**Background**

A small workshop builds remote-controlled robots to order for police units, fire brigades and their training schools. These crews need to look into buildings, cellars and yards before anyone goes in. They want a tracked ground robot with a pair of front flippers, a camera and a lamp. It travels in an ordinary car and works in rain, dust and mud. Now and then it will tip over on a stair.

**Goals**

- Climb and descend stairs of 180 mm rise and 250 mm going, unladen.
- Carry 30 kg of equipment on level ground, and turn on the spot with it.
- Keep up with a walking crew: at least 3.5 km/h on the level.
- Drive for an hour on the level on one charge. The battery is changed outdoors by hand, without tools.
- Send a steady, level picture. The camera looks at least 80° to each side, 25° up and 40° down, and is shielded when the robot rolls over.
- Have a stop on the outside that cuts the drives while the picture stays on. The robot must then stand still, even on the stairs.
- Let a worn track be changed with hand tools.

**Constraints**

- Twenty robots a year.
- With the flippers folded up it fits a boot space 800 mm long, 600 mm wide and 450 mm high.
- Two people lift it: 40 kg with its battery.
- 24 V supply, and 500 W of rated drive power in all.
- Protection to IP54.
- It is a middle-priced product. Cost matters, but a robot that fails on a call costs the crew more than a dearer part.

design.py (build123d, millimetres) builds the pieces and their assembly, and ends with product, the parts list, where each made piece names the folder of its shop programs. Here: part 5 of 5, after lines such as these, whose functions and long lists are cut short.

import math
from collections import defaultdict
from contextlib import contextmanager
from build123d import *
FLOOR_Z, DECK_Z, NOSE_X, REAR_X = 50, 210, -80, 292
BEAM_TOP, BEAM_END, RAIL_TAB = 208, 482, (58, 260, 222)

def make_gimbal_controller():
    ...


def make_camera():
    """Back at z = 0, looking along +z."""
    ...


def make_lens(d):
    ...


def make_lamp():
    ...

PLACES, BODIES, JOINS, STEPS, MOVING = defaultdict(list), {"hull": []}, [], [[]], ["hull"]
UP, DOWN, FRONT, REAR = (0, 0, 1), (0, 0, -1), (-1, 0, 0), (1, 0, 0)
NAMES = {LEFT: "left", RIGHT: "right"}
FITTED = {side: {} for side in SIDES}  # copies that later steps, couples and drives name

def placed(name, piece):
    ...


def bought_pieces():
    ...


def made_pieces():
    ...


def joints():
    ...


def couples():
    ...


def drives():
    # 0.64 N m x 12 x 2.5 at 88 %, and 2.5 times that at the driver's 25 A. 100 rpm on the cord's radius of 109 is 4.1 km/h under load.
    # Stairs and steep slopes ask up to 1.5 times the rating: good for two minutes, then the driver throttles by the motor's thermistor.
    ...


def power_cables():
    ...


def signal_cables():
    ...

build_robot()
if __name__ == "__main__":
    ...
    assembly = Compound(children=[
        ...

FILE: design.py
        *placed("Gimbal controller", make_gimbal_controller()),  # Gimbal controller
        *placed("Camera", make_camera()),  # Camera
        *placed("Camera lens", make_lens(17)),  # Camera lens
        *placed("Lamp", make_lamp()),  # Lamp
        *placed("Lamp lens", make_lens(16)),  # Lamp lens
    ])

    product = {
        "name": "Tracked reconnaissance robot with flippers",
        "yearly": 20,
        "pieces": made_pieces() | bought_pieces(),
        "bodies": BODIES,
        "joins": JOINS,
        "joints": list(joints()),
        "couples": list(couples()),
        "drives": list(drives()),
        "rolls": {"along": list(FRONT), "wheels": [[f"{name} track", FITTED[side]["wheel"]] for side, name in NAMES.items()]},
        # The load is carried on the two beams behind the deck, and held there by four star knobs.
        "tools": [{"on": "Side plate-1", "at": [(REAR_X + BEAM_END) / 2, 0, BEAM_TOP], "payload_kg": 30}],
        "carries": [{"on": ["Side plate-1", "Side plate-2"], "newtons": 300}],
        # 24 V, 60 A and 100 A for 10 s: battery, XT90, 10 mm2, main fuse 70 A. At the peak it gives 25 A a track, 6 A for the flippers and 2 A for the board: 58 A.
        # The contactor breaks the plus only. Behind it: 30 A and 4 mm2 to each track's driver, 10 A and 1.5 mm2 to the flippers'. Every minus ends on the fuse box's bar.
        # The drivers' bus and enable inputs are isolated, so no motor current flows in a signal wire.
        # 24 V, 5 A, fused ahead of the contactor: through the main switch it feeds the board and the contactor's coil.
        # 24 V, 10 A, fused ahead of the contactor: the charging socket on the right. Its plug doesn't fit the hand control's socket on the left, nor the other way round.
        # 12 V, 2 A from the board: gimbal, lamp and radio. 5 V, 2 A from the board: controller, flipper encoder, computer and camera.
        # Track motors: phases, brake, thermistor and encoder share one orange cable to the driver at their plug's end; the brakes close when a driver loses its supply.
        # Flipper motor: orange cable to the driver on the floor; its worm holds. Flipper encoder: grey cable to the board's serial input.
        # Gimbal: its lead runs from motor to motor and on to the controller in the cradle, which steadies the camera by its inertial sensor on a bus of its own.
        # Drivers, gimbal controller and hand control listen to the board's RS-485 bus. The lamp has its own switch on the board.
        # Stop button: yellow cable; one contact lies in series with the contactor's coil, the controller reads the other.
        # Camera, positioning antenna and left aerial go to the computer, the right aerial to the radio; a blue patch lead joins the two.
        "cables": [*power_cables(), *signal_cables()],
        "order": STEPS[0],
        "show": [
            {"move": {"roll": 400, "left flipper": 45}, "seconds": 2},
            {"move": {"head pan": 60, "head tilt": -25, "head roll": 12}, "seconds": 1},
            {"light": True, "seconds": 0.5},
            {"move": {"head pan": -60, "head tilt": 20, "head roll": -12}, "seconds": 1.5},
            {"move": {"left flipper": -45, "head pan": 0, "head tilt": 0, "head roll": 0, "roll": 0}, "seconds": 2},
        ],
        "spec": {"grams": 40000, "size": [None, 520, None], "volts": 24, "watts": 500, "ip": 54,
                 "loads": [{"joint": "left flipper", "newton_metres": 120}, {"joint": "left track", "newton_metres": 42}]},
    }
